Visit to a university team that tests lunar robots in an indoor hall filled with soil simulant. They need a four-wheeled test rover with a six-axis arm and a sensor mast, to dig soil samples and bring them back. They fit their own software and instruments. Two a year.

**Hall and transport**
- All up, with battery, 50 kg at most; this is the event's rule.
- With the arm folded, it must fit 1,200 long, 750 wide and 1,350 mm high.
- The simulant is fine, dry and abrasive, and gets into everything.

**Driving**
- 0.4 m/s on the flat.
- All four wheels must stay loaded with one wheel 150 mm higher than the other three.
- A stone 200 mm high and 200 mm wide must pass under the middle on level ground.
- It must climb a 15° slope, and stand there with the arm stretched out and 0.3 kg of soil in the tool, no wheel lifting.
- They may try a third pair of wheels later, and don't want new running gear for that.

**Arm**
- Payload 5 kg. The tool flange must reach at least 650 mm from the arm's first axis.
- Tools fit ISO 9409-1-50-4-M6.
- The base and the forearm's roll must each turn at least 300° either way.
- It must dig ahead of the front wheels and empty the soil on board: 0.8 litres a trip.

**Power and control**
- 24 V, 300 W on average, for one hour. The battery is changed in the hall without tools.
- The operator sits in another room, and must see ahead, behind, and where the arm digs.
- A stop on the rover must take drive power from wheels and arm without software, even if one contact sticks. The computer must stay on.

The team has a small workshop and will service the rover itself.

---

## What the brief asks in numbers

I size at the 50 kg limit, so a wheel carries 50 × 9.81 / 4 = 123 N.

- **Climbing:** with sand resistance taken as a fifth of the weight, 15° asks 490 N × (0.26 + 0.19) × 0.115 m / 4 = 6.3 N m a wheel.
- **Skid turn:** a wheel can't ask more than its grip, 0.7 × 123 N × 0.115 m = 9.9 N m.
- **Arm:** 5 kg centred on the flange, at the full 764 mm stretch, is 37.5 N m at the shoulder, before the arm's own weight.

## Keeping four wheels on the ground

| Option | At the brief's limits | Result |
|---|---|---|
| Rigid chassis | One wheel 150 mm up leaves another in the air | Out |
| Sprung wheels | 123 N over 150 mm is 0.82 N/mm; moving 5 kg out to full stretch puts 26 N more on each front wheel, which dips 32 mm | Out: the arm moves its own base |
| Two rockers joined by a differential bar | 150 mm over the 718 wheelbase is 12°, or 6° a rocker | Chosen; stops at ±20° |

Each rocker is a pair of 6 mm lattice plates, 18 apart. Its rear end is a bogie with two wheel stations. The rear one is driven; the middle one holds a bare hub and keeps the hole pattern for a third wheel pair. On four wheels the bogie would fold, so two screws lock it to the rocker's leg, 72 below its pin.

The rocker turns on two 6004 bearings with centres 28 apart. A skid turn loads them with 86 N × 718 / 28 = 2.2 kN, against 5 kN static. The bar hangs under the platform and leaves the deck free.

## Wheels and drives

At 230 diameter and 40 rpm the rover does 0.48 m/s. Each gear motor gives 10 N m rated and 25 peak. The wheel runs on its own axle in two sealed 6003 bearings behind a shaft seal, so the gearbox carries only torque. There is no steering gear; the rover turns by skidding.

## Where the arm stands

On the deck, the shoulder axis would be 809 above the ground. Flange and scoop reach at most 861 from it, so they touch the ground no more than √(861² − 809²) = 295 ahead of the arm, still behind the front of the wheels. On a low platform before the box the axis is at 637. With the shoulder at its 120° stop, the scoop's lip still meets the ground 528 ahead of the arm: about 200 beyond the front tyres.

## Six joints of one pattern

An ordinary planetary gearbox has a solid sun gear on the axis, so the cables would hang outside, in the dust. I use hollow strain wave reducers, 100 to 1, each with a frameless motor, brake, two encoders and driver board.

| Joint | Needed, N m | Rated / peak, N m |
|---|---|---|
| J1 | 70 × sin 15° = 18 on the slope | 52 / 107 |
| J2 | about 70, of which load 37.5 | 52 / 107 |
| J3 | about 36, of which load 23 | 31 / 70 |
| J4, J5 | load 5 × 9.81 × 0.123 = 6, plus the wrist | 10 / 36 |
| J6 | only the load's offset | 10 / 36 |

J2 and J3 pass their rated torque with 5 kg at full stretch, so there they are held on their brakes: 1.5 × 100 = 150 N m and 0.8 × 100 = 80 N m. A larger size would cost mass at the worst place.

The bus runs through the hollow shafts. Torsion cable bears 360 to 720°/m, so 300° needs 420 to 830 mm of free run. J1 has about 160 and J4 about 410, so both get slip rings. In J2, J3 and J5 the cable turns in a felt wiper and twists over its whole link.

The two oval links and the upper arm's beam are milled trays with bonded lids, since a closed box resists twist far better than an open one.

## Pieces for two rovers a year

No mould or die pays at this volume.

| Pieces | Material | Process, and what it asks |
|---|---|---|
| Frame, mast | aluminium 6063-T6 profile | sawn, drilled; straight lengths, M5 throughout |
| Rocker and bogie plates, platform, wheel discs | aluminium 6061-T6 | laser; flat, rounded windows |
| Panels, floor, deck, rack | aluminium 5052-H32 | laser, the rack also bent |
| Mast straps | steel S235 | laser, bent |
| Axles, pins, pivot shaft, studs | steel C45 | turned |
| Joint housings, shields, rings | aluminium 6061-T6 | turned, then drilled |
| Rotor shafts; cable tubes | aluminium 7075-T6; stainless 304 | turned |
| Arm trays, beams, brackets | aluminium 6061-T6 | milled; inside corners mostly 6.5 radius |
| Tyres, shells, caps, scoop, sample tray | PA12 | nylon powder printing; cleats, laps and bosses in one piece |
| Driver and power boards | FR4 | circuit boards |

Bought: gear motors, reducers, frameless motors, brakes, bearings, seals, slip rings, battery, computer, radio, drivers, cameras and scanner.

## Power, stop and cables

The pack holds 25.2 V × 20 Ah = 504 Wh. It slides out through the rear door once the hand-turned buttons are moved aside. The stop button has two contacts, each with its own relay, and either drops the contactor. The second also feeds a run line that enables the wheel drivers and every joint's gate drivers. If the contactor itself welds, the drive rail stays live, but the run line still stops wheels and arm without software. For that the wheel drivers have a hardware enable input, and the wheels' brake coils are fed from the same switched line. With an input that needs software, the wheels might drive on, or roll down a slope. The computer hangs on a separate rail.

Wheel cables follow the inner plates, with 60 mm to spare in their loops, and plug into sealed sockets in the floor.

## Building and servicing it

1. Lower frame and platform.
2. Joint modules on the bench; J1 goes into the base there, plugged in. The upper arm is built outward from it; everything from the elbow on is built aside and joined to it last.
3. Floor with electronics, upper frame, panels, deck, mast.
4. Rockers, drives, wheels, differential.

A hand hole under the arm's base reaches J1's plugs later. Each joint comes out whole, but its stator, magnets and rear rotor bearing are bonded in, so a small workshop needs spare joints.

## Verdict on each target

| Target | Verdict |
|---|---|
| 50 kg | 42 to 48 kg estimated; to be weighed |
| 1,200 × 750 × 1,350 | Met: 1,048 × 669 × 1,208 |
| 0.4 m/s | Met without slip: 0.48; the 17% left for slip in the simulant is to be tested |
| One wheel 150 up | Met: 6° of 20° |
| Stone 200 × 200 | Met: 232 high under the differential, 264 wide between the motors |
| 15° climb | 6.3 of 10 N m; grip to be tested |
| 15° standing, 0.3 kg | About 19° estimated; to be tested |
| Third wheel pair | Stations provided, but no driver or sockets for two more motors, which must be added; bogie swing to be tested, and the mass may pass 50 kg, so weight must then come off elsewhere |
| 5 kg payload | Missed on slopes: 2.5 kg beyond 500 mm above 4°, and only 0.3 kg above 10°. On level ground open at full reach in short moves, to be tested |
| 650 reach | Met: 764 |
| ISO flange | Met: four M6 on a 50 circle, recess 31.5, dowel hole 6 |
| 300° turns | Met: 360°, once the forearm is swung up clear of the rover |
| Dig ahead of the wheels | Met: about 200 beyond the tyres |
| 0.8 litres | 0.95 level full, but about 0.44 poured at one spot, so the scoop must spread it; to be tested |
| 24 V, 300 W, 1 h | Met on paper: 504 Wh |
| Battery without tools | Met: three turn buttons and a plug, all by hand |
| Views | Five cameras and a scanner; fields to be tested |
| Stop | Met on paper: two channels, and the run line stops wheels and arm if the contactor welds; to be tested |
| Dust | Sealed bearings, felt, O-rings; to be tested. The rod ends and the differential's bushes are open and need covers; wear of the nylon cleats and scoop is to be tested too |
| Own instruments | Slot nuts hold them on the frame, with 2 to 8 kg left by the estimate; a spare supply plug isn't in the model yet and must be added |

Weak spots that stay open:
- With 5 kg at full stretch a wheel lifts at about 9°, so the controller opens that load there only to 4° of tilt, in short moves, to be tested.
- Within J2's rated torque the arm carries about 2.6 kg at full stretch. The team must be asked whether 5 kg in short moves, near the level, is enough; its answer isn't in yet. If not, J2, J3 and the wheels' stance must grow.
- The links give about 3 mm sideways at the tool at J1's rated torque, an estimate.
- Some combined poses let the arm hit itself or the deck; the controller must bar them.
- The tool flange has only 0.8 mm of wall between a counterbore and the dowel hole; its strength must be worked out before release.
- Slip ring sizes must be confirmed when ordering.

## A tipping rover

A fixed limit of 2.5 kg beyond 500 mm would be good only to about 12°, and on the computer the team's own software could override it. So the controller is a processor of its own on the power board, with a tilt sensor and a locked program, between the computer and the arm. It reads the joints' angles, and the load from J2's current as the arm lifts, and keeps these limits:

| Tilt | Load allowed | A wheel lifts at |
|---|---|---|
| To 4° | 5 kg at full stretch | about 9° |
| To 10° | 5 kg to 500 mm, 2.5 kg beyond | about 12° |
| To 17° | 0.3 kg of soil in the scoop | about 19° |

Past a limit it passes on only moves that fold the arm. It lets the wheels turn only with the arm folded. The tilts, and how finely J2's current tells the load, must be tested before release, or the rover may tip on a slope.

design.py (build123d, millimetres) builds the pieces and their assembly, and ends with product, the parts list, where each made piece names the folder of its shop programs. Its other words: bodies: what moves as one, the first standing still; joins: how the copies of a body hold; joints: a tree, each at 0 in the pose drawn; stops: copies that meet at the end of a range; loops: pins that close a linkage; couples: gears, screws, belts and cables; rolls: how it runs on the floor; cables: drawn only; order: each copy with the way it comes from, and how far; show: about six seconds of the product at work; along: threaded on before the wire is fixed; digs: goes into the ground; carries: the load of its use; yearly: how many are made in a year; spec: the ratings, loads, sizes and flows of such a product; drives: what moves each axis; tools: tool points with their payload. Part 1 of 6:

FILE: design.py
"""A four-wheeled lunar test rover on rockers, with a six-axis arm and a sensor mast. The mast is at the front, toward -x."""

import math
from bisect import bisect
from collections import defaultdict, namedtuple
from functools import cache
from itertools import accumulate

from build123d import *


# ---- Fasteners: pitch, clearance hole, key size, cap head, button head, nut across flats, a lock nut's metal and its whole height
# Through-bolts have nylon-insert nuts; screws in tapped holes and slot nuts go in with medium threadlocker.
Thread = namedtuple("Thread", "pitch clear key cap button flats nut locked")
METRIC = {
    3: Thread(0.5, 3.4, 2.5, 5.5, 5.7, 5.5, 2.4, 4),
    4: Thread(0.7, 4.5, 3, 7, 7.6, 7, 3.2, 5),
    5: Thread(0.8, 5.5, 4, 8.5, 9.5, 8, 4.7, 6.2),
    6: Thread(1, 6.6, 5, 10, 10.5, 10, 5.2, 8),
}
LEAD = 0.5  # lead-in chamfer
EDGE_BREAK = 0.3  # on both faces of the plates that are too long for the tumbler
SLIP = 0.03  # play of a pilot or bonded seat, off the shaft
GRIP = 0.01  # interference of a bearing's seat
TIGHT = 0.05  # interference of a hub that carries torque
SUNK_HEAD = 11.2  # ISO 10642 M5
INSERTS = {3: 6, 4: 8, 5: 10}  # heat-set inserts: thread and length
Bearing = namedtuple("Bearing", "code bore outer width ring")
AXLE_BEARING = Bearing(6003, 17, 35, 10, 22.8)
PIVOT_BEARING = Bearing(6004, 20, 42, 12, 27)
ROTOR_BEARING = Bearing(6802, 15, 24, 5, 17.9)

# ---- Frame: 20 x 20 profile, slot 6
RAIL = 20
SLOT, SLOT_LIP, SLOT_WIDE, SLOT_DEEP, SLOT_FLOOR, CORE = 6.2, 1.8, 11, 6.5, 4.6, 4.2
CORE_TAP, CORE_SEAT = 19, 10  # cross holes are counterbored to the slot's floor, so that the screws' heads bear on the core
NOSE, BOX_FRONT, BOX_REAR = -430, -90, 350
HALF = 200  # half the frame's width
BELLY, TOP = 340, 540
BOX_LONG, BOX_HIGH, BOX_MIDDLE = BOX_REAR - BOX_FRONT, TOP - BELLY, (BOX_FRONT + BOX_REAR) / 2
RAIL_Y, LOW_Z, HIGH_Z = HALF - RAIL / 2, BELLY + RAIL / 2, TOP - RAIL / 2
MAST_X, FRONT_X, REAR_X = NOSE + RAIL / 2, BOX_FRONT + RAIL / 2, BOX_REAR - RAIL / 2
PLATFORM_RAIL_X = -230
CROSS_X = (MAST_X, PLATFORM_RAIL_X, FRONT_X, BOX_MIDDLE, REAR_X)
SHEET, GUSSET = 2, 3
FLOOR_Z, DECK_Z = BELLY + RAIL + SHEET, TOP + SHEET
GUSSET_WIDE, GUSSET_HIGH, GUSSET_TIP = 60, 72, 22
GUSSET_SCREWS = ((38, 0), (0, 25), (0, 50))  # from the corner screw
HEAD_HOLE = 10.5  # panels and gussets let the key through to the frame's own screws
PANEL_SCREW_Y, FRONT_SCREW_Y, FRONT_SCREW_Z = 120, 150, 400  # floor, deck and front panel
GROMMET_HOLE, GLAND_HOLE = 16, 12.2
SOCKET_THREAD, SOCKET_INSIDE, SOCKET_OUTSIDE = 16, 14, 39  # the wheel motors' plugs in the floor
CLIP_AT, CLIP_REACH, CLIP_RISE = (PLATFORM_RAIL_X, 140), 10, 4  # it holds a front motor's cable ahead of the differential
TIE_WIDE, TIE_T, TIE_HEAD = 3.6, 1.2, (6.4, 4.6, 6.2)  # cable ties
USB, MOTOR_CABLE = 4, 5  # the diameters of the cables that they hold

# ---- Door
HINGE_Y, HINGE_WIDE, HINGE_LEAF, HINGE_KNUCKLE, HINGE_SCREWS = 145, 30, 20, 9, 18
HINGE_X, HINGE_Z, DOOR_OPENS = BOX_REAR + SHEET + HINGE_KNUCKLE / 2, BELLY + RAIL + 1, 180
HINGE_SCREW_Z = HINGE_Z - LOW_Z
KEEPER_LONG, KEEPER_HIGH, KEEPER_SCREWS, LATCH_RISE = 44, 17, 28, 12
LATCH_WIDE, LATCH_REACH, LATCH_SHOULDER = 20, 18, 3.7
DOOR_TAB, DOOR_TAB_HIGH = (-80, -32), 18  # a finger hooks behind it

# ---- Running gear
WHEEL_R, WHEEL_WIDE, WHEEL_OUT = 115, 80, 328
PIVOT_X, PIVOT_Z, ROCK = -25, 320, 20
FRONT_AXLE_X = -375
PLATE, PLATE_GAP, PLATE_IN = 6, 18, 212  # the lattice plates, and where the inner one begins
PLATE_OUT = PLATE_IN + 2 * PLATE + PLATE_GAP
CHORD, BAR, NODE = 34, 10, 6.5  # a chord from the leg's middle, a bar's width, the land round a screw
LEG = math.hypot(PIVOT_X - FRONT_AXLE_X, PIVOT_Z - WHEEL_R)
LEG_ANGLE = 180 + math.degrees(math.atan2(PIVOT_Z - WHEEL_R, PIVOT_X - FRONT_AXLE_X))
BOGIE_AT, BOGIE_ARM, BOGIE_DROOP = (193, -85), 212, 32  # from the rocker's pivot
BOGIE_TILT = BOGIE_DROOP - math.degrees(math.asin((PIVOT_Z + BOGIE_AT[1] - WHEEL_R) / BOGIE_ARM))
BOGIE_PIN, LOCK_DROP, LOCK_HALF = 12, 72, 9
BOGIE_PIN_HOLE = BOGIE_PIN + 0.02
LEG_TIES, BOGIE_TIES = (215, 298), (80,)  # cable ties
LEG_SCREWS = ((165, 40), (215, 20), (215, -22), (150, -22))
STOP_AT, ROD_DROP = (76, -31), 70
POST_D, POST_LONG, POST_TAP = 16, 32, 12
STUD_D, STUD_COLLAR, STUD_TIP, STUD_LAND = 14, 22, 10, 14
STUD_HOLE = STUD_D + 0.02
BUFFER_D, BUFFER_X = 15, 82
BUFFER_HIGH = round(BELLY - PIVOT_Z - POST_D / 2 - STOP_AT[0] * math.sin(math.radians(ROCK)) - STOP_AT[1] * math.cos(math.radians(ROCK)), 1)
HUB_D, HUB_SPIGOT, HUB_PCD, HUB_LONG, HUB_PROUD = 72, 50, 61, 40, 4
HUB_OUT = PLATE_OUT + HUB_PROUD
SHAFT_D, SHAFT_BORE = 24, 24.05  # bright bar h9, left as drawn
BLOCK_LONG, BLOCK_FOOT, BLOCK_R, BLOCK_SCREWS = 80, 10.5, 21, 66
WASHER_D, WASHER_T, WASHER_BOSS = 28, 3, 25
DIFF_X, DIFF_JOURNAL, DIFF_BUSH, DIFF_BAR_T, DIFF_BAR_WIDE = -140, 16, 18, 6, 60
DIFF_POST, DIFF_FLANGE, DIFF_PCD, DIFF_HOLLOW, DIFF_WINDOW = 36, 66, 52, (24, 80), ((18, 22), (4, 140))
BALL_WIDE, BALL_D, ROD_END, PUSH_ROD = 8, 11.1, 27, 80  # M5 rod end
DIFF_Z, DIFF_HALF = PIVOT_Z - ROD_DROP, PLATE_IN - POST_LONG - BALL_WIDE / 2
DIFF_SWING = round(math.degrees(math.asin(ROD_DROP * math.sin(math.radians(ROCK)) / DIFF_HALF)), 1)

# ---- Wheel and its drive, measured outward from the rocker's outer face
MOTOR_D, MOTOR_LONG, MOTOR_PCD, MOTOR_SHAFT, KEY, KEY_TOP = 56, 104, 48, 10, 3, 6.4
COLLAR_LONG, COLLAR_WALL, COLLAR_SLEEVE = 24, 6, 8
HOUSING_D, HOUSING_FLANGE, HOUSING_PCD, HOUSING_FOOT, HOUSING_LONG = 40, 77, 66, 6, 50
BEARINGS_AT, SEAL_AT, SEAL_D, SEAL_WIDE = (10, 32), 43, 20, 7
AXLE_FROM, AXLE_KEYED, AXLE_BORE, AXLE_FLANGE, AXLE_FOOT = 6, 22, 13.5, 52, 7
CLIP_GROOVE, CLIP_SLOT = 16.2, 1.1  # DIN 471 17 x 1
PILOT_D, PILOT_HIGH, WHEEL_PCD = 26, 8, 40
DISC_R, DISC_T, RING_R, RING_T, RIM_SCREW_R, RIM_BOSS = 87, 4, 62, 6, 77, 14
DISC_AT = WHEEL_OUT - PLATE_OUT - DISC_T
WINDOW_FROM, WINDOW_TO, WINDOW_WIDE, WINDOW_ROUND = 30, 68, 54, 13
CLEATS, CLEAT_HIGH, CLEAT_ROOT, CLEAT_TIP, TYRE_WALL, TYRE_SHOULDER = 24, 8, 17, 9, 4, 6
WHEEL_TURN = {"front": 20, "rear": 38}
IDLE_D, IDLE_HIGH = 35, 14

# ---- Arm: the axes, from the middle of its foot
ARM_AT = (-160, 74, 370)
SHOULDER_Z, UPPER_ARM, ELBOW_AHEAD, FOREARM_AHEAD, FOREARM, WRIST_AHEAD, FLANGE_DROP = 267, 284.5, 53.5, 77.5, 342.5, 76, 97
ELBOW_Z = SHOULDER_Z + UPPER_ARM
WRIST_Z = ELBOW_Z - FOREARM
FOREARM_X = -ELBOW_AHEAD - FOREARM_AHEAD
J1_Z, J2_Y, J3_Y, J4_Z, J5_Y, J6_Z = 190, -50, -28, 394, 47, 143  # the output faces
# The arm's own rating. At full stretch it asks more of J2 and J3 than their rated torque and less than their peak, so it is held there on the brakes.
# On the rover the controller sets the load by tilt: to 4 degrees all of it, to 10 degrees 2.5 kg beyond 500 from the first axis, to 17 degrees a full scoop (0.3 kg).
# A wheel would lift at about 9, 12 and 19 degrees.
PAYLOAD = 5

# ---- Arm joints in three sizes, from the output face inward
Size = namedtuple("Size", "n od pcd long output circle m stator stack gap rotor rated peak motor_nm reducer_g motor_g screw screws ring brake")
Brake = namedtuple("Brake", "d nm watts grams")
SMALL = Size(14, 70, 64, 24, 54, 44, 3, 50, 8, 35, 26, 10, 36, 0.25, 450, 105, 35, 8, 12, Brake(46, 0.8, 6, 100))
MEDIUM = Size(17, 80, 74, 26, 64, 54, 4, 60, 10, 43, 33, 31, 70, 0.5, 630, 175, 35, 12, 16, SMALL.brake)
LARGE = Size(20, 90, 84, 28, 74, 62, 4, 70, 10, 51, 40, 52, 107, 0.75, 890, 230, 40, 12, 10, Brake(56, 1.5, 8, 160))
RATIO = 100
OUTPUT_SCREWS, OUTPUT_TAP, DOWEL, DOWEL_ANGLE = 6, 9, 3, 30
DOWEL_HOLE = DOWEL + 0.02
PIN, PIN_LONG = 5, 16  # the dowels that carry torque within a link
PIN_SEAT, PIN_HOLE = PIN - 0.02, PIN + 0.02
JOINT_PILOT, RING_BACK, HAT, FLEX_WALL = 20, 4, 2.5, 0.6
SHIELD_T, CAN_FLANGE, CAN_WALL, CAN_BACK, SPIGOT, WINDING = 4, 3, 2.5, 6.5, 2, 4
ROTOR_END, ROTOR_BORE, ROTOR_SHOULDER, BEARING_LIP, WAVE_AT, WAVE_LONG = 14, 11, 17.5, 21.5, -6.5, 11
# The rear bearing locates the rotor both ways: its outer and its inner ring are pressed and set with retaining compound. The front one slides, under a wave spring.
FLOAT_PLAY, SPRING_D, SPRING_BORE, SPRING_T, SPRING_HIGH, SPRING_PRESS, SPRING_SHIM = 0.02, 23.6, 20, 0.3, 1.2, 0.2, 0.2
TUBE_D, TUBE_BORE, TUBE_COLLAR, TUBE_OUT, TUBE_PLAY = 10, 8, 13, 5, 0.04
TUBE_BUSH, TUBE_BUSH_LONG = 12, 6
WAVE_TRACK, WAVE_SEAL, WAVE_SEAL_WIDE = 18, 24, 3
MAGNET_D, MAGNET_T, MAGNET_FACE, CODE_DISC_D, CODE_FACE = 22, 2, -3.4, 32, -3
BRAKE_LONG, BRAKE_PCD, BRAKE_NOTCH, BRAKE_NOTCH_R, LEAD_HOLE, BUS_HOLE, PILOT_SLEEVE = 12, 40, 18, 17.8, 7, 12, 5
BOARD_D, BOARD_T, BOARD_GAP, BOARD_HOLE = 54, 1.6, 5, 10
BUS_PLUG, MOTOR_PLUG = (11, 13, 9), (20, 8, 4.5)  # header and plugs together
# Each heavy core has a plug of its own, so that a finished lead passes tubes, sleeves and glands one plug after the other.
BUS_POLE, BUS_SIGNALS, PHASE_POLE, MOTOR_POLES = 4.6, (5, 3), 3.4, (-7.5, -2.5, 2.5, 7.5)
LINK_PLUG_R, TUBE_PLUG_R, TUBE_PLUG_ANGLE, MOTOR_PLUG_R = 20, 19.5, 30, 21.5
BUS, PLUG_Z = 4, 6  # the bus's diameter, and its height over a board
DUST_WALL, DUST_PLAY, DUST_ROOM, DUST_FOOT, DUST_EAR = 1.3, 0.2, 10.5, 4, 10  # the cap over brake, encoders and board
O_RING, O_RING_DEEP, O_RING_WIDE = 2, 1.55, 2.7
CABLE_SEAL, CABLE_SEAL_D, FELT_WIDE, FELT_T, FELT_GAP = 3, TUBE_BORE + 0.8, 6, 1.2, 1
WIPER_BORE = BUS + 0.4  # pushed into the tube, the felt closes lightly on the bus and lets it turn
# The first and the fourth joint make a whole turn each way, and pass the bus on through a capsule slip ring behind the board.
SlipRing = namedtuple("SlipRing", "long amps grams")
SLIP_RINGS = {1: SlipRing(33, 30, 31), 4: SlipRing(22, 20, 22)}  # by joint
CAPSULE_D, CAPSULE_ROUND, CAPSULE_GAP, CAPSULE_FEET, CAPSULE_FLANGE, CAPSULE_EAR = 20, 2, 9, 12, 3, 4
CAPSULE_SHAFT, CAPSULE_SHAFT_LONG, CAPSULE_FLAT, CAPSULE_ROOM = 7.8, 6, 3.3, 0.8
PIGTAILS = {"red": (1.8, 4.3), "grey": (1.5, 3.8), "black": (1.8, 3.5)}  # a slip ring's fixed leads: diameter, and the first corner from the plug
PIGTAIL_OUT, PIGTAIL_ASIDE, PIGTAIL_HIGH = 19, 1, 21
COUPLING_D, COUPLING_BORE, COUPLING_FLOOR, COUPLING_PILOT, COUPLING_BOND, COUPLING_PLAY = 10.5, 5, 1.5, 4.5, 0.1, 0.3
TUBE_SLOT, TUBE_SLOT_DEEP, DOG_DEEP, DOG_LONG = 3, 3, 2.3, 3

# ---- Arm links and skin
# The shells' halves meet in a lap; their seams and their fixed ends are closed with silicone.
SKIN, ELBOW_SKIN, SEAM, LAP = 2.5, 2.2, 0.1, 3
FOOT_D, FOOT_T, FOOT_PCD, BASE_D, BASE_WALL, GLAND_Z = 126, 8, 110, 97, 3.5, 40
HAND_AT, HAND_HOLE, HAND_LID_RIM, HAND_LID_SCREWS = (ARM_AT[0], ARM_AT[1] + 2), (90, 82), 4, (39, 31)  # in the platform: it passes a hand and the first joint's cap
SHOULDER_D, SHOULDER_FACE, SHOULDER_FAR, SHOULDER_ROUND, SHOULDER_SCOOP = 100, -26, 62, 36, 104
SHOULDER_FOOT_D, SHOULDER_PLATE, SHOULDER_NECK = 80, 10, 56
SHOULDER_RIBS, SHOULDER_RIBS_TO, DUCT = 42, 22, 14
SHOULDER_BAND_D, ELBOW_BAND, ELBOW_BAND_SEAT = 94, 12.5, 6
PADDLE, PADDLE_R, COVER_HIGH, COVER_ROUND, COVER_SCREWS, COVER_SUNK = 116, 42, 27, 10, 40, 2
# Both paddles and the upper arm's beam are closed boxes: a milled tray, with a lid that is bonded on with epoxy and screwed down.
PADDLE_T, PADDLE_FLOOR, CELL_R, CELL_WALL, CELL_FLOOR, DUCT_DEEP = 23, 8, 39, 3, 4, 10
WELL_D, SHOULDER_WELL, CROSS_WELL, HEAD_WELL = 71, 48, 56, 8
LID_T, LID_TAP, LID_SCREW, COVER_POST = 3, 9, (33, 23), 10
CROSS_D, CROSS_BORE, CROSS_SPIGOT, CROSS_PCD = 58, 28, 34, 45
BEAM_DEEP, BEAM_FOOT, BEAM_BULKHEAD, BEAM_SCREWS, BEAM_LOBE, BEAM_NOSE, BEAM_CLOCK = 39, 14, 7, (-120, -72), 5.5, (45, 9), 45
COLUMN_Y, COLUMN_D, COLUMN_FOOT, COLUMN_FULL, CROSS_SKIN_D = 22, 85, 334, 2.3, 80
BEND_EASE = (1, 3, 3, 1, 0, 0, 0, 0)  # row by row, the back of the column's bend is drawn in, so that the elbow's dome folds clear of it
ELBOW_D, ELBOW_FACE, ELBOW_FAR, ELBOW_ROUND = 87, -21, 68, 26
ELBOW_DROP = math.sqrt(PADDLE**2 - FOREARM_AHEAD**2)
ELBOW_TURN = 90 + math.degrees(math.acos(FOREARM_AHEAD / PADDLE))
LUG_WIDE, LUG_HIGH, LUG_SCREWS, LUG_CABLE, LUG_SLEEVE = 48, 60, 26, 7, 20
WRIST_D, RING_FLOOR, RING_SKIRT = 77, 10, 27
COUNTERBORE = 6  # for M3 cap screws; it leaves 0.8 of wall to the tool flange's dowel hole
FORE_FOOT, FORE_FOOT_T, FORE_WEB, FORE_PAD_R, FORE_PAD_T = 48, 8, 28, 27, 18
FORE_NEAR = ((6, -8), (6, -32), (52, -87), (52, -175))  # the web's edges (y, z)
FORE_FAR = ((65, -175), (65, -136), (72, -106), (72, -85), (24, -14))
FORE_SCREWS = ((24, -35), (61, -115))
WRIST_WEB, WRIST_NEAR, WRIST_ROUND, WRIST_CLOCK, FLANGE_CLOCK = 38, -41, 10, -90, 45
WRIST_PILOT, WRIST_TAB, WRIST_TAB_AT = 71.7, 14, 33.5  # the level ring centres the lower shell, and the upper one's tab lies on its flat
WRIST_DISH, WRIST_DISH_DEEP, FLANGE_SOCKET, FLANGE_SOCKET_DEEP, FLANGE_SOCKET_ANGLE = 28, 0.3, 7, 5, 15
CORNER = 6.5  # inside corners of milled outlines
TOOL_D, TOOL_PCD, TOOL_RECESS, TOOL_DOWEL, TOOL_STEP = 63, 50, 31.5, 6.02, 6  # ISO 9409-1-50-4-M6
SCOOP_D, SCOOP_WALL, SCOOP_BACK, SCOOP_SHORT, SCOOP_LONG = 74, 3, 6, 46, 92
# Skins as rows: z, x from, x to, y from, y to, fullness (far side, near side), y of the widest line
ELBOW_ROWS = (
    (-3.5, -38.5, 38.5, -49.5, 38.5, (2, 3.5), 0),
    (20, -38.5, 38.5, -49.5, 38.5, (2, 3.5), 0),
    (80, -38.5, 38.5, -49.5, 38.5, (2, 3.5), 0),
)
FOREARM_ROWS = (
    (-213, -38, 38, 48, 80, (3, 4), 62),
    (-168, -38, 38, 48, 80, (3, 4), 62),
    (-130, -29, 29, 48, 79, (3, 4), 62),
    (-100, -29, 29, 46, 78, (3, 3.5), 61),
    (-82, -31, 31, 40, 75, (2.6, 3), 57),
    (-66, -33, 33, 27, 68, (2.4, 2.5), 47),
    (-54, -35, 35, 8, 60, (2.2, 2.2), 34),
    (-44, -37, 37, -20, 52, (2, 2), 17),
    (-34, -38.5, 38.5, -36, 45, (2, 2), 5),
    (-20, -38.5, 38.5, -38.5, 39.5, (2, 2), 0),
    (-0.5, -38.5, 38.5, -38.5, 38.5, (2, 2), 0),
)
PLATFORM_FRONT, PLATFORM_T = -240, ARM_AT[2] - BELLY - RAIL
PLATFORM_WINDOWS = (((-216, -120), (-80, -36)), ((-216, -120), (-176, -114)))
PLATFORM_SCREWS = tuple((x, y) for x in (PLATFORM_RAIL_X, -104) for y in (-RAIL_Y, RAIL_Y))
PLATFORM_MIDDLE_SCREWS = ((PLATFORM_RAIL_X, -20), (PLATFORM_RAIL_X, 125))

# ---- Mast
MAST_Y, MAST_TOP, TIE_Z = (-RAIL_Y, -100), 1000, 831
BRACE_ANGLE, BRACE_TOE = 40, -160  # where its upper edge meets the platform
BRACE_LONG = (BRACE_TOE - NOSE - RAIL) / math.cos(math.radians(BRACE_ANGLE))
STRAP_WIDE, STRAP_LEG, STRAP_SCREW, STRAP_T, STRAP_BEND = 18, 30, 20, 3, 3
MAST_FOOT_SCREWS, MAST_FOOT_TAIL = (15, 45), 40  # up each upright, and along the cross rail
MAST_TIES = (470, 660, 770)  # cable ties
CAP_LONG, CAP_WIDE, CAP_HIGH, CAP_TAIL, CAP_TAIL_T, CAP_SCREWS = 42, 32, 88, 64, 15, (-18, -46)
CAP_RIM, CAP_RIM_PROUD, CAP_VENT = 14, 0.8, 3
AERIAL, AERIAL_SCREWS = (76, 24, 12), 50
HOOD = ((-42, 208), (72, 188), (-56, 91), (-72, 96))  # (x, z) from the mast's top
HOOD_WIDE, HOOD_SCREWS, HOOD_CAMERA = 40, ((-54, 112), (-44, 132)), (-14, 178)
SPINE_T, SPINE_SCREWS, SPINE_CAMERA = 6, (-15, -45), (-58, 39)
DIG_Y, DIG_TILT = -152, 60  # the camera on the tie looks down at the scoop and both front wheels, from under the shelf
DIG_WIDE, DIG_LEGS, DIG_SCREWS, DIG_AT = 36, (25, 44), (15, 9), 27  # its bracket
DIG_TIES = (470, 680)  # cable ties
SHELF_Z, SHELF_LONG, SHELF_WIDE, SHELF_T, SHELF_BACK, SHELF_SCREWS = 912, 160, 44, 5, 50, (-20, -40)
SCANNER_AT, SCANNER_D, SCANNER_HIGH, SCANNER_SCREWS = -92, 42, 46, 26
LAMP_Z, LAMP_D, LAMP_LONG = 823, 34, 44
CAMERA, CAMERA_SCREWS = (34, 36, 28), ((-9, -10), (-9, 10))
CAMERA_THREADS = [(i * x, y) for x, y in CAMERA_SCREWS for i in (-1, 1)]

# ---- Deck
POST_AT, POST_TUBE, POST_HIGH = (290, 178), 40, 215
POST_FOOT, POST_SCREWS, POST_THIRD, POST_BASE, POST_PCD = 5, 70, 150, 16, 24
TOOTH_PITCH, TEETH, TOOTH_R, TOOTH_WIDE = 11, 15, 27, 22
HEAD_D, HEAD_HIGH, HEAD_PIN, HEAD_SEAT, HEAD_TILT = 48, 66, 14, (-22, 0, 74), 15
HEAD_AT = {-1: 190, 1: 170}  # the heads are pinned at two heights
RACK_AT, RACK_LONG, RACK_WIDE, RACK_HIGH, RACK_FEET, RACK_BAYS, RACK_SCREWS = (120, -60), 380, 100, 42, 10, 8, 300
RACK_END, RACK_FLOOR_WINDOW, RACK_FLOOR_PITCH, RACK_HOLE_Y = (90, 22), (76, 64), 90, (30, 15)
TRAY, TRAY_WALL, TRAY_FEET, TRAY_GRIP = (326, 91, 38), 1.5, 3, 12  # it holds 0.95 litres, five scoops
BEACON_X, BEACON_D, BEACON_HIGH = 174, 26, 24  # along the rack
HOLDER_LONG, HOLDER_WIDE, HOLDER_HIGH, HOLDER_T = 50, 60, 28, 4
HOLDER_Y = (HOLDER_WIDE - RACK_WIDE) / 2
STOP_BUTTON_AT, GUARD_D, GUARD_HIGH, STOP_HOLE = (-50, -160), 56, 22, 22.3  # 22 mm panel hole
BUTTON_HEAD_D, BUTTON_HEAD_HIGH, BUTTON_RISE, BUTTON_TRAVEL, BUTTON_COLLAR_D, BUTTON_COLLAR_HIGH = 30, 19, 39, 5, 29.5, 11
BUTTON_THREAD, BUTTON_THREAD_LONG, BUTTON_STEM, BUTTON_NUT_D, BUTTON_NUT_HIGH, BUTTON_DEEP, BUTTON_BLOCK = 22, 13, 18, 29, 6, 47, (10, 38)
DECK_GROMMETS = ((310, -130), (310, 130), (0, -160))
GROMMET_CABLES = {"Left": (3, ((0, -2), (0, 2.5))), "Right": (3, ((0, 2),)), "Mast": (USB, ((0, -3), (-3, 0), (3, 0), (0, 3))), "Front": (USB, ((0, 0),))}  # diameter and places

# ---- Inside the body
BATTERY, BATTERY_PLAY, BATTERY_PLUG = (130, 230, 76), 0.5, 40
BATTERY_X = BOX_REAR - RAIL - BATTERY[0] / 2
CRADLE_WALL, CRADLE_DEEP, CRADLE_EAR, CRADLE_SCREWS = 4, 24, 16, 90
CRADLE_FLARE, CRADLE_MOUTH, CRADLE_BOSS = 6, 16, 14
CRADLE_END = BATTERY_X + BATTERY[0] / 2 + BATTERY_PLAY
CRADLE_LATCH = (BATTERY[1] / 2 - CRADLE_DEEP / 2, BATTERY[2] + LATCH_RISE)  # (y, z)
Unit = namedtuple("Unit", "size at")
UNITS = {
    "Computer": Unit((100, 100, 46), ((-5, 70),)),
    "Radio router": Unit((70, 60, 26), ((-10, -75),)),
    "Wheel driver": Unit((50, 56, 24), ((110, -118), (110, 118))),
    "Contactor": Unit((40, 44, 58), ((152, -52),)),
    "Braking resistor": Unit((30, 50, 16), ((165, 52),)),
}
ISOLATOR, ISOLATOR_AT, ISOLATOR_HOLE, ISOLATOR_SCREWS = (48, 48, 36), (-40, 475), 22.3, 36  # at (y, z) in the front panel
UNIT_EAR, UNIT_FOOT = 12, 3
POWER_PLUG, SIGNAL_PLUG = (18, 8, 20), (6, 12, 12)  # plug and socket together
POWER_PLUGS = {"battery": (22, 42), "contactor": (22, -42), "left wheels": (0, -55), "right wheels": (0, 55), "arm": (-22, 42)}
SIGNAL_PLUGS = {
    "computer": (-29, 22), "data": (-29, 6), "resistor": (-29, -10), "stop button": (-29, -26), "lamp": (-29, -42),
    "coil": (29, -22), "router": (29, -7), "control": (29, 7), "beacon": (29, 22),
}
POWER_PINS, POWER_PIN_HOLE = (-5.5, 1.5), 2.2
POWER_BOARD, POWER_AT, POWER_SCREWS, POWER_FEET = (70, 130), (84, 0), (60, 120), 10
FLOOR_SOCKETS = tuple((x, y) for x in (-55, 30) for y in (-160, 160))
FRONT_GLANDS, FRONT_GROMMET = ((160, 440), (-160, 440)), (-112, 430)  # (y, z)


# ================================================================ Features
UP = (Align.CENTER, Align.CENTER, Align.MIN)
X, Y, Z = Vector(1, 0, 0), Vector(0, 1, 0), Vector(0, 0, 1)


def facing(origin, normal, x=None):
    """A place whose z axis is normal."""
    normal = Vector(normal)
    return Location(Plane(origin, x or (X if abs(normal.X) < 0.9 else Y), normal))


def polar(r, angle):
    return (r * math.cos(math.radians(angle)), r * math.sin(math.radians(angle)))


def circle_of(d, count, start=0):
    return [polar(d / 2, start + 360 * k / count) for k in range(count)]


def swung(point, angle, origin=(0, 0)):
    v = Vector(point).rotate(Axis.Z, angle) + Vector(origin)
    return (v.X, v.Y)


def chamfered(profile):
    """The corners of a turned profile (r, z), or (r, z, chamfer), with their chamfers."""
    corners, out = [Vector(p[:2]) for p in profile], []
    for k, p in enumerate(profile):
        ways = [(corners[(k + i) % len(corners)] - corners[k]).normalized() for i in (-1, 1)]
        out += [tuple(corners[k] + way * p[2])[:2] for way in ways] if len(p) > 2 else [p]
    return out


class Turned(BasePartObject):
    """A profile (r, z), revolved about z."""

    def __init__(self, profile, mode=Mode.ADD):
        outline = Wire.make_polygon([(r, 0, z) for r, z in chamfered(profile)])
        super().__init__(Solid.revolve(Face(outline), 360, Axis.Z), mode=mode)


class Bore(Turned):
    """A hole that goes down from its place."""

    def __init__(self, d, depth):
        super().__init__([(0, 0), (d / 2, 0), (d / 2, -depth), (0, -depth)], Mode.SUBTRACT)


class Holes(BasePartObject):
    """A pattern of (diameter, depth, points)."""

    def __init__(self, pattern):
        holes = [Solid.make_cylinder(d / 2, depth, Plane((x, y, -depth))) for d, depth, points in pattern for x, y in points]
        super().__init__(Part(holes), mode=Mode.SUBTRACT)


class LeadIn(Turned):
    """The chamfer at a bore's mouth; way is -1 at a mouth that looks down."""

    def __init__(self, d, z=0, way=1):
        super().__init__([(0, z), (d / 2 + LEAD, z), (d / 2, z - way * LEAD), (0, z - way * LEAD)], Mode.SUBTRACT)


class Tapped(Turned):
    """A blind thread, with its core hole three pitches deeper and the drill's point."""

    def __init__(self, m, depth):
        core, deep = (m - METRIC[m].pitch) / 2, depth + 3 * METRIC[m].pitch
        super().__init__([(0, 0), (m / 2, 0), (m / 2, -depth), (core, -depth), (core, -deep), (0, -deep - 0.6 * core)], Mode.SUBTRACT)


class Reamed(Turned):
    """A blind reamed hole, with the drill's point."""

    def __init__(self, d, depth):
        super().__init__([(0, 0), (d / 2, 0), (d / 2, -depth), (0, -depth - 0.3 * d)], Mode.SUBTRACT)


class Sleeve(Turned):
    def __init__(self, outer, bore, z0, z1, mode=Mode.ADD):
        super().__init__([(bore / 2, z0), (outer / 2, z0), (outer / 2, z1), (bore / 2, z1)], mode)


class Can(BasePartObject):
    """A barrel from z0 to z1, rounded at z1."""

    def __init__(self, d, z0, z1, rounding, mode=Mode.ADD):
        barrel = Solid.make_cylinder(d / 2, abs(z1 - z0), Plane.XY.offset(min(z0, z1)))
        rim = barrel.edges().filter_by(GeomType.CIRCLE).sort_by(Axis.Z)[-1 if z1 > z0 else 0]
        super().__init__(barrel.fillet(rounding, [rim]), mode=mode)


class Block(BasePartObject):
    def __init__(self, xs, ys, zs, mode=Mode.ADD):
        corner = [min(span) for span in (xs, ys, zs)]
        super().__init__(Solid.make_box(*(abs(b - a) for a, b in (xs, ys, zs)), Plane(corner)), mode=mode)


class Lobe(BaseSketchObject):
    """Two circles and the tangents between them."""

    def __init__(self, p, rp, q, rq, mode=Mode.ADD):
        p, q = Vector(p), Vector(q)
        along = (q - p).normalized()
        left, right = (along.rotate(Axis.Z, way * math.degrees(math.acos((rp - rq) / (q - p).length))) for way in (1, -1))
        edges = [
            Edge.make_three_point_arc(p + left * rp, p - along * rp, p + right * rp),
            Edge.make_line(p + right * rp, q + right * rq),
            Edge.make_three_point_arc(q + right * rq, q + along * rq, q + left * rq),
            Edge.make_line(q + left * rq, p + left * rp),
        ]
        super().__init__(Face(Wire(edges)), mode=mode)


class Outline(BaseSketchObject):
    """A polygon, grown (or shrunk) by a margin, with rounded corners."""

    def __init__(self, points, margin=0, rounding=0, mode=Mode.ADD):
        corners = [Vector(p) for p in points]
        if sum(a.cross(b).Z for a, b in zip(corners, corners[1:] + corners[:1])) < 0:
            corners.reverse()
        normals = [(b - a).normalized().cross(Z) for a, b in zip(corners, corners[1:] + corners[:1])]
        moved = [c + (m + n) * (margin / (1 + m.dot(n))) for c, m, n in zip(corners, normals[-1:] + normals[:-1], normals)]
        face = Face(Wire.make_polygon(moved))
        super().__init__(face.fillet_2d(rounding, face.vertices()) if rounding else face, mode=mode)


def inside_corners(sketch):
    """The sharp inside corners of a sketch's outline."""
    edges = sketch.face().outer_wire().edges()
    tangents = lambda v: [e.tangent_at(t) for e in edges for t in (0, 1) if (e.position_at(t) - Vector(v)).length < 1e-4]
    hollow = lambda v: sum(sketch.face().is_inside(Vector(v) + Vector(polar(0.3, 15 * k + 7))) for k in range(24)) > 12
    return [v for v in sketch.vertices() if len(t := tangents(v)) == 2 and abs(t[0].dot(t[1])) < 0.99 and hollow(v)]


def at_height(z, points):
    return Locations(*[(x, y, z) for x, y in points])


# ================================================================ Lofted skins
def section(z, x0, x1, y0, y1, n, mid):
    """The outline at height z, widest at y = mid. n is its fullness beyond and before mid: 2 is an ellipse."""
    x, half, edges = (x0 + x1) / 2, (x1 - x0) / 2, []
    for deep, power in zip((y1 - mid, y0 - mid), n):
        turns = [k * math.pi / 400 for k in range(401)]
        rise = [abs(math.sin(t)) ** (2 / power) if 0 < k < 400 else 0 for k, t in enumerate(turns)]
        fine = [Vector(x + half * math.copysign(abs(math.cos(t)) ** (2 / power), math.cos(t)), mid + deep * r, z) for t, r in zip(turns, rise)]
        run = [0, *accumulate((b - a).length for a, b in zip(fine, fine[1:]))]
        spots = [(bisect(run, s := run[-1] * k / 12) - 1, s) for k in range(1, 12)]
        points = [fine[0], *(fine[i] + (fine[i + 1] - fine[i]) * ((s - run[i]) / (run[i + 1] - run[i])) for i, s in spots), fine[-1]]
        ways = [Vector(0, way * deep, 0).normalized() * (run[-1] / 12) for way in (1, -1)]
        edges.append(Edge.make_spline(points, ways, parameters=list(range(13)), scale=False))
    return Wire(edges)


def closing(row, depth, barrel):
    """Rows that close an end over depth. barrel says of the near and the far side whether it closes as a barrel about y, or as a dome."""
    z, x0, x1, y0, y1, n, mid = row
    x, out = (x0 + x1) / 2, []
    for f in (0.12, 0.2, 0.3, 0.4, 0.5, 0.6, 0.7, 0.8, 0.87, 0.93, 0.97, 0.99, 1):
        near, far = (1 - 1.3 * (1 - f) ** 4 if side else f for side in barrel)
        out.append((z + depth * (1 - math.sqrt(1 - f * f)), x + (x0 - x) * f, x + (x1 - x) * f, mid + (y0 - mid) * near, mid + (y1 - mid) * far, n, mid))
    return out


def even(rows, count=48):
    """Rows at even steps, on curves that pass through the given ones without overshoot."""
    flat = [(*r[:5], *r[5], r[6]) for r in rows]
    steps = [math.hypot(b[0] - a[0], max(abs(v - u) for u, v in zip(a[1:5], b[1:5]))) for a, b in zip(flat, flat[1:])]
    rates = [[(v - u) / h for u, v in zip(a, b)] for a, b, h in zip(flat, flat[1:], steps)]
    slopes = [rates[0], *([2 * p * q / (p + q) if p * q > 0 else 0 for p, q in zip(a, b)] for a, b in zip(rates, rates[1:])), rates[-1]]
    out = []
    for i in range(count):
        s, k = i * sum(steps) / (count - 1), 0
        while k < len(steps) - 1 and s > steps[k]:
            s, k = s - steps[k], k + 1
        t, h = s / steps[k], steps[k]
        r = [(1 + 2 * t) * (1 - t) ** 2 * a + t * (1 - t) ** 2 * h * p + t * t * (3 - 2 * t) * b + t * t * (t - 1) * h * q for a, b, p, q in zip(flat[k], flat[k + 1], slopes[k], slopes[k + 1])]
        out.append((*r[:5], (r[5], r[6]), r[7]))
    return out


@cache
def lofted(rows, wall, closed, depth, barrel):
    """A smooth solid through rows, closed at its first (0) or last (-1) row. With a wall: the room inside, which runs past the open end."""
    near = [(rows[max(k - 1, 0)], rows[min(k + 1, len(rows) - 1)]) for k in range(len(rows))]
    rows = [(r[0], *(r[i] + wall * math.hypot(1, (b[i] - a[i]) / (b[0] - a[0])) * (1 if i % 2 else -1) for i in range(1, 5)), *r[5:]) for r, (a, b) in zip(rows, near)]
    way = 1 if closed == 0 else -1
    first, *between, last = rows[::way]
    rows = closing((first[0] + way * wall, *first[1:]), way * (depth - wall), barrel) + between + [(last[0] + way * bool(wall), *last[1:])]
    return Solid.make_loft([section(*r) for r in even(rows[::way])])


@cache
def column(wall):
    """The upper arm's column: a dome, a straight, and a bend forward into the elbow. Where the bend is drawn in, its widest line moves as far toward the beam's lid."""
    r, n, bend_z = COLUMN_D / 2 - wall, (COLUMN_FULL, COLUMN_FULL), ELBOW_Z - ELBOW_AHEAD
    row = lambda z, half=r, ease=0: (z, -half, half - ease, COLUMN_Y - half, COLUMN_Y + half, n, COLUMN_Y + ease)
    straight = [section(*row) for row in even([*closing(row(COLUMN_FOOT + wall), r + 4, (False, False)), row(bend_z)], 18)]
    pivot = Axis((-ELBOW_AHEAD, 0, bend_z), -Y)
    bend = [section(*row(bend_z, r - 0.2 * k, ease)).rotate(pivot, 11 * k) for k, ease in enumerate(BEND_EASE, 1)]
    return Solid.make_loft(straight + bend)


# ================================================================ Arm joints
def flex_r(size):
    """The flexspline's pitch radius: the size is its diameter in tenths of an inch."""
    return round(size.n * 1.27, 1)


def seat_z(size):
    """Where the joint's flange bears on its link."""
    return -size.long - SHIELD_T - CAN_FLANGE


def stack_z(size):
    return seat_z(size) - WINDING - size.stack, seat_z(size) - WINDING


def back_z(size):
    return stack_z(size)[0] - WINDING - 1 - CAN_BACK


def board_z(size):
    return back_z(size) - BRAKE_LONG - BOARD_GAP


def tube_end_z(size):
    return board_z(size) + BOARD_GAP + MAGNET_FACE


def can_d(size):
    return round(size.stator + 2 * CAN_WALL)


def flange_holes(size):
    return circle_of(size.pcd, size.screws, 180 / size.screws)


def output_holes(size):
    return circle_of(size.circle, OUTPUT_SCREWS)


def dust_holes(size):
    return circle_of(size.pcd, 2, -360 / size.screws)


def dowel_at(size):
    return polar(size.circle / 2, DOWEL_ANGLE)


def lead_at(size):
    """Where the stator's lead leaves the housing."""
    return (0, -size.gap / 2 - 2)


BRAKE_HOLES = circle_of(BRAKE_PCD, 3, 90)


def housing_profile(size):
    front, back, floor = -size.long - SHIELD_T, back_z(size), back_z(size) + CAN_BACK
    outer, bore, seat, shoulder = (can_d(size) - SLIP) / 2, (size.stator + 0.05) / 2, (ROTOR_BEARING.outer - GRIP) / 2, size.stator / 2 - 1.5
    return [
        (BEARING_LIP / 2, back), (outer, back, 1), (outer, seat_z(size)), (size.od / 2, seat_z(size), 0.3), (size.od / 2, front, 0.3),
        (bore, front, LEAD), (bore, stack_z(size)[0]), (shoulder, stack_z(size)[0]), (shoulder, floor),
        (seat, floor, 0.3), (seat, floor - ROTOR_BEARING.width), (BEARING_LIP / 2, floor - ROTOR_BEARING.width),
    ]


def make_joint_housing(size):
    with BuildPart() as housing:
        Turned(housing_profile(size))
        with at_height(-size.long - SHIELD_T, flange_holes(size)):
            Bore(METRIC[3].clear, CAN_FLANGE)
        with at_height(back_z(size) + CAN_BACK, BRAKE_HOLES):
            Bore(3, CAN_BACK)
        with at_height(back_z(size) + CAN_BACK, [lead_at(size)]):
            Bore(LEAD_HOLE, CAN_BACK)
    return housing.part


def shield_profile(size):
    front, back = -size.long, -size.long - SHIELD_T
    pilot, spigot, seat = flex_r(size) - FLEX_WALL - SLIP / 2, size.stator / 2, (ROTOR_BEARING.outer + FLOAT_PLAY) / 2
    floor = back - SPIGOT + ROTOR_BEARING.width + SPRING_HIGH + SPRING_SHIM
    return [
        (seat, back - SPIGOT, 0.3), (spigot, back - SPIGOT, LEAD), (spigot, back), (size.od / 2, back, 0.3), (size.od / 2, front, 0.3),
        (pilot, front), (pilot, front + SPIGOT, LEAD), (SPRING_BORE / 2 + 0.5, front + SPIGOT), (SPRING_BORE / 2 + 0.5, floor), (seat, floor),
    ]


def make_bearing_shield(size):
    with BuildPart() as shield:
        Turned(shield_profile(size))
        with at_height(-size.long, flange_holes(size)):
            Bore(METRIC[3].clear, SHIELD_T)
    return shield.part


def make_wave_spring():
    """Three waves, which press on the shield."""
    wave = (SPRING_HIGH + SPRING_PRESS - SPRING_T) / 2
    rims = [Edge.make_spline([(*polar(d / 2, a), wave + polar(wave, 3 * a)[0]) for a in range(0, 360, 10)], periodic=True) for d in (SPRING_BORE, SPRING_D)]
    with BuildPart() as spring:
        extrude(Face.make_surface_from_curves(*rims), SPRING_T, Z)
    return spring.part


def rotor_shaft_profile(size):
    low, high = stack_z(size)
    front, rear, end = -size.long - SHIELD_T - SPIGOT, back_z(size) + CAN_BACK, back_z(size) - BRAKE_LONG
    journal, shoulder, drum = (ROTOR_BEARING.bore + GRIP) / 2, ROTOR_SHOULDER / 2, (size.rotor - SLIP) / 2
    tail, nose = (ROTOR_END - SLIP) / 2, (ROTOR_END + TIGHT) / 2
    return [
        (ROTOR_BORE / 2, end + TUBE_BUSH_LONG), (TUBE_BUSH / 2, end + TUBE_BUSH_LONG), (TUBE_BUSH / 2, end, 0.2), (tail, end, 0.3), (tail, back_z(size) - 1), (journal, back_z(size) - 1, 0.3), (journal, rear), (shoulder, rear),
        (shoulder, low - 2), (drum + 1.5, low - 2), (drum + 1.5, low), (drum, low), (drum, high, LEAD), (shoulder, high), (shoulder, front),
        (journal, front), (journal, WAVE_AT - WAVE_LONG, 0.2), (nose, WAVE_AT - WAVE_LONG), (nose, WAVE_AT, 0.3), (ROTOR_BORE / 2, WAVE_AT),
    ]


def make_rotor_shaft(size):
    with BuildPart() as shaft:
        Turned(rotor_shaft_profile(size))
    return shaft.part


def cable_tube_profile(size):
    r, bore, end = (TUBE_D - TUBE_PLAY) / 2, TUBE_BORE / 2, tube_end_z(size)
    return [(bore, end, 0.4), (r, end, 0.3), (r, SPIGOT), (TUBE_COLLAR / 2, SPIGOT), (TUBE_COLLAR / 2, TUBE_OUT, LEAD), (bore, TUBE_OUT, 1)]


def make_cable_tube(size, slotted=False):
    """It turns with the output, runs in a bush in the rotor shaft's tail, carries the output's magnet, and keeps the cable off the rotor.
    A slot across its tail drives a slip ring's coupling."""
    with BuildPart() as tube:
        Turned(cable_tube_profile(size))
        if slotted:
            with Locations((0, 0, tube_end_z(size))):
                Box(TUBE_COLLAR, TUBE_SLOT, TUBE_SLOT_DEEP, align=UP, mode=Mode.SUBTRACT)
    return tube.part


def capsule_shaft_section(margin):
    """Round, with one flat."""
    r = CAPSULE_SHAFT / 2 + margin
    with BuildSketch() as shaft:
        Circle(r)
        with Locations((CAPSULE_FLAT + margin, 0)):
            Rectangle(r, 2 * r, align=(Align.MIN, Align.CENTER), mode=Mode.SUBTRACT)
    return shaft.sketch

def make_slip_ring_coupling():
    """It is bonded with epoxy on the slip ring's shaft, and reaches through the board. Its two dogs lie in the cable tube's slot with play all round,
    so that only torque reaches the slip ring's bearings. z = 0 is the board's back."""
    tail, floor = -BOARD_T - BOARD_GAP - MAGNET_FACE, CAPSULE_GAP - CAPSULE_SHAFT_LONG
    bore, pilot, hub = COUPLING_BORE / 2, TUBE_BORE / 2 - COUPLING_PLAY, COUPLING_D / 2
    tip, shoulder, top = tail - COUPLING_PILOT, floor - COUPLING_FLOOR, CAPSULE_GAP - CAPSULE_ROOM
    with BuildPart() as coupling:
        with Locations((0, 0, tail - DOG_DEEP)):
            Turned([(bore, 0), (TUBE_D / 2 - COUPLING_PLAY, 0, 0.3), (TUBE_D / 2 - COUPLING_PLAY, DOG_LONG), (bore, DOG_LONG)])
            Box(TUBE_D, TUBE_SLOT - 2 * COUPLING_PLAY, DOG_LONG, align=UP, mode=Mode.INTERSECT)
        Turned([(bore, tip), (pilot, tip, 0.3), (pilot, shoulder), (hub, shoulder, LEAD), (hub, top), (bore, top)])
        with BuildSketch(Plane.XY.offset(floor)):
            add(capsule_shaft_section(COUPLING_BOND))
        extrude(amount=CAPSULE_SHAFT_LONG, mode=Mode.SUBTRACT)
        LeadIn(CAPSULE_SHAFT + 2 * COUPLING_BOND, top)
    return coupling.part


def make_slip_ring_body(ring):
    """Its three ears stand on spacers, under the board's screws. z = 0 is the board's back."""
    with BuildPart() as body:
        Can(CAPSULE_D, CAPSULE_GAP, CAPSULE_GAP + ring.long, CAPSULE_ROUND)
        with BuildSketch(Plane.XY.offset(CAPSULE_FEET)):
            for hole in BRAKE_HOLES:
                Lobe((0, 0), CAPSULE_D / 2, hole, CAPSULE_EAR)
        extrude(amount=CAPSULE_FLANGE)
        with at_height(CAPSULE_FEET + CAPSULE_FLANGE, BRAKE_HOLES):
            Bore(METRIC[3].clear, CAPSULE_FLANGE)
        Sleeve(CAPSULE_SHAFT + 0.1, 0, CAPSULE_GAP, CAPSULE_GAP + CAPSULE_SHAFT_LONG + 0.1, Mode.SUBTRACT)
    return body.part


def make_slip_ring_shaft():
    """The turning leads come out of its end."""
    with BuildPart() as shaft:
        with BuildSketch(Plane.XY.offset(CAPSULE_GAP)):
            add(capsule_shaft_section(0))
        extrude(amount=-CAPSULE_SHAFT_LONG)
        Sleeve(CAPSULE_SHAFT, 0, CAPSULE_GAP, CAPSULE_GAP + CAPSULE_SHAFT_LONG)
    return shaft.part


def make_output_bearing(size):
    """The reducer's crossed roller bearing: its outer ring."""
    with BuildPart() as ring:
        Sleeve(size.od, size.output + 0.1, HAT - size.long, -RING_BACK)
        with at_height(0, flange_holes(size)):
            Bore(METRIC[3].clear, size.long)
    return ring.part


def make_flexspline(size):
    r, back = flex_r(size), -size.long
    with BuildPart() as hat:
        Turned([(r - FLEX_WALL, back), (size.od / 2, back), (size.od / 2, back + HAT), (r, back + HAT), (r, WAVE_AT), (r - FLEX_WALL, WAVE_AT)])
        with at_height(back + HAT, flange_holes(size)):
            Bore(METRIC[3].clear, HAT)
    return hat.part


def make_circular_spline(size):
    """The reducer's output: ring gear, inner bearing ring and end plate."""
    r, back, bore, pilot = flex_r(size) + 0.05, HAT + 0.5 - size.long, TUBE_D / 2, (JOINT_PILOT - SLIP) / 2
    with BuildPart() as spline:
        Turned([(r, back), (size.output / 2, back), (size.output / 2, 0), (pilot, 0), (pilot, SPIGOT, LEAD), (bore, SPIGOT, LEAD), (bore, WAVE_AT + 1), (r, WAVE_AT + 1)])
        Sleeve(WAVE_SEAL, 0, WAVE_AT, WAVE_AT + 1 + WAVE_SEAL_WIDE, Mode.SUBTRACT)
        with Locations(*output_holes(size)):
            Bore(size.m, OUTPUT_TAP)
        with Locations(dowel_at(size)):
            Bore(DOWEL, 4)
    return spline.part


def make_wave_generator(size):
    """Its hardened collar runs in the seal that keeps the grease out of the hollow shaft."""
    r, hub, back, tip = flex_r(size) - FLEX_WALL - 0.05, ROTOR_END / 2 + 3, WAVE_AT - WAVE_LONG, WAVE_AT + WAVE_SEAL_WIDE + 0.6
    with BuildPart() as cam:
        Turned([(ROTOR_END / 2, back), (hub, back), (hub, back + 4), (r, back + 4), (r, WAVE_AT), (WAVE_TRACK / 2, WAVE_AT), (WAVE_TRACK / 2, tip, LEAD), (ROTOR_END / 2, tip)])
    return cam.part


def make_wave_seal():
    """z = 0 is the grease side."""
    r, seat, back = WAVE_TRACK / 2, WAVE_SEAL / 2, WAVE_SEAL_WIDE
    with BuildPart() as seal:
        Turned([(seat - 1, 0), (seat, 0), (seat, back, 0.3), (r + 0.8, back), (r, 0.6), (r + 0.8, 0.3), (r + 1.4, back - 1), (seat - 1, back - 1)])
    return seal.part


def make_stator(size):
    low, high = stack_z(size)
    r, coil, gap = size.stator / 2, size.stator / 2 - 2, size.gap / 2
    with BuildPart() as stator:
        Turned([(gap, low - WINDING), (coil, low - WINDING, 1), (coil, low), (r, low), (r, high), (coil, high), (coil, high + WINDING, 1), (gap, high + WINDING)])
    return stator.part


def make_rotor(size):
    with BuildPart() as rotor:
        Sleeve(size.gap - 1.2, size.rotor, *stack_z(size))
    return rotor.part


def make_brake_body(brake):
    """Friction plate, sprung armature and coil, behind the housing."""
    with BuildPart() as body:
        Sleeve(brake.d, 19, -BRAKE_LONG, 0)
        Sleeve(35, 0, -5.6, -2.4, Mode.SUBTRACT)
        with Locations(*BRAKE_HOLES):
            Bore(3.2, BRAKE_LONG)
        Block((-BRAKE_NOTCH / 2, BRAKE_NOTCH / 2), (-brake.d, -BRAKE_NOTCH_R), (-BRAKE_LONG, 0), Mode.SUBTRACT)
    return body.part


def make_brake_disc():
    with BuildPart() as disc:
        Sleeve(18, ROTOR_END, -8, -1)
        Sleeve(34, ROTOR_END, -5.5, -2.5)
    return disc.part


def make_motor_encoder_ring():
    """A reflective code disc on an aluminium hub: it has no field to disturb the output's sensor."""
    room = MAGNET_D / 2 + 0.6
    with BuildPart() as ring:
        Turned([(ROTOR_END / 2, 4), (9, 4), (9, -0.4), (CODE_DISC_D / 2, -0.4), (CODE_DISC_D / 2, CODE_FACE), (room, CODE_FACE), (room, -1), (ROTOR_END / 2, -1)])
    return ring.part


def make_output_encoder_ring():
    """The joint's one sensing magnet, magnetised across; its sensor lies under the middle of its face."""
    with BuildPart() as ring:
        Sleeve(MAGNET_D, TUBE_D, MAGNET_FACE, MAGNET_FACE + MAGNET_T)
    return ring.part


def make_joint_board():
    with BuildPart() as board:
        Sleeve(BOARD_D, BOARD_HOLE, 0, BOARD_T)
        with at_height(BOARD_T, BRAKE_HOLES):
            Bore(3.2, BOARD_T)
    return board.part


def dust_top(size):
    """The inside radius of a dust cap, round the board."""
    return max(BOARD_D, size.brake.d) / 2 + 0.7


def dust_exit(size):
    """Where the bus leaves a dust cap."""
    return facing((0, -dust_top(size) - CABLE_SEAL, board_z(size) - BOARD_T - PLUG_Z), -Y)


def make_dust_cap(size, slip_ring=None):
    """It shuts brake, encoders and board in; over a slip ring it is taller, and ends in a cone. Its foot is screwed to the back of the link's ring, and holds an O-ring on the housing."""
    room, cone = (CAPSULE_GAP + slip_ring.long + CAPSULE_ROOM, dust_top(size) - CAPSULE_D / 2) if slip_ring else (DUST_ROOM, 0.3)
    foot, skirt, top, end = seat_z(size) - size.ring, can_d(size) / 2 + DUST_PLAY, dust_top(size), board_z(size) - BOARD_T - room
    knee = back_z(size) - 2
    body = lambda wall: [(0, foot), (skirt + wall, foot), (skirt + wall, knee - wall), (top + wall, knee - wall - 5), (top + wall, end - wall, cone + 0.6 * wall), (0, end - wall)]
    with BuildPart() as cap:
        with BuildSketch(Plane.XY.offset(foot)):
            Rectangle(size.od, DUST_EAR, -360 / size.screws)
            Circle(size.od / 2 - 0.3, mode=Mode.INTERSECT)
            Circle(can_d(size) / 2 + O_RING_DEEP + DUST_WALL)
        extrude(amount=-DUST_FOOT)
        Turned(body(DUST_WALL))
        with Locations(dust_exit(size)):
            Sleeve(TUBE_BORE + 2 * DUST_WALL, 0, -2 * CABLE_SEAL, 0)
            Bore(TUBE_BORE, 2 * CABLE_SEAL)
        Turned(body(0), Mode.SUBTRACT)
        Sleeve(can_d(size) + 2 * O_RING_DEEP, 0, foot - O_RING_WIDE, foot, Mode.SUBTRACT)
        with at_height(foot, dust_holes(size)):
            Bore(METRIC[3].clear, DUST_FOOT)
    return cap.part


# ================================================================ Arm links
def joint_seat(size, depth):
    """The bore and the threads that take a joint, and its dust cap from behind."""
    return [(can_d(size), depth, [(0, 0)]), (3, depth, flange_holes(size) + dust_holes(size))]


def output_seat(size, depth):
    """Pilot, screw holes and dowel hole for a joint's output."""
    return [(JOINT_PILOT, depth, [(0, 0)]), (METRIC[size.m].clear, depth, output_holes(size)), (DOWEL_HOLE, depth, [dowel_at(size)])]


BASE_HIGH, BASE_LEDGE = J1_Z + seat_z(LARGE), LARGE.ring
FOOT_HOLES, GLAND = circle_of(FOOT_PCD, 6), facing((0, BASE_D / 2, GLAND_Z), Y)


def base_profile():
    r, room, ledge = BASE_D / 2, BASE_D / 2 - BASE_WALL, BASE_HIGH - BASE_LEDGE
    return [(room, 0, LEAD), (FOOT_D / 2, 0, LEAD), (FOOT_D / 2, FOOT_T, 1), (r, FOOT_T, 1), (r, BASE_HIGH, LEAD), (can_d(LARGE) / 2, BASE_HIGH, LEAD), (can_d(LARGE) / 2, ledge), (room, ledge)]


def make_arm_base():
    with BuildPart() as base:
        Turned(base_profile())
        with at_height(BASE_HIGH, flange_holes(LARGE) + dust_holes(LARGE)):
            Bore(3, BASE_LEDGE)
        with at_height(FOOT_T, FOOT_HOLES):
            Bore(METRIC[5].clear, FOOT_T)
        with Locations(GLAND):
            Bore(12, 2 * BASE_WALL)  # M12 x 1.5
    return base.part


SHOULDER_RISE, SHOULDER_SEAT = SHOULDER_Z - J1_Z, J2_Y - seat_z(LARGE)
SHOULDER_SCREWS = {way: facing((way * LARGE.od / 2, SHOULDER_SEAT + LARGE.ring / 2, SHOULDER_RISE), X * way) for way in (-1, 1)}
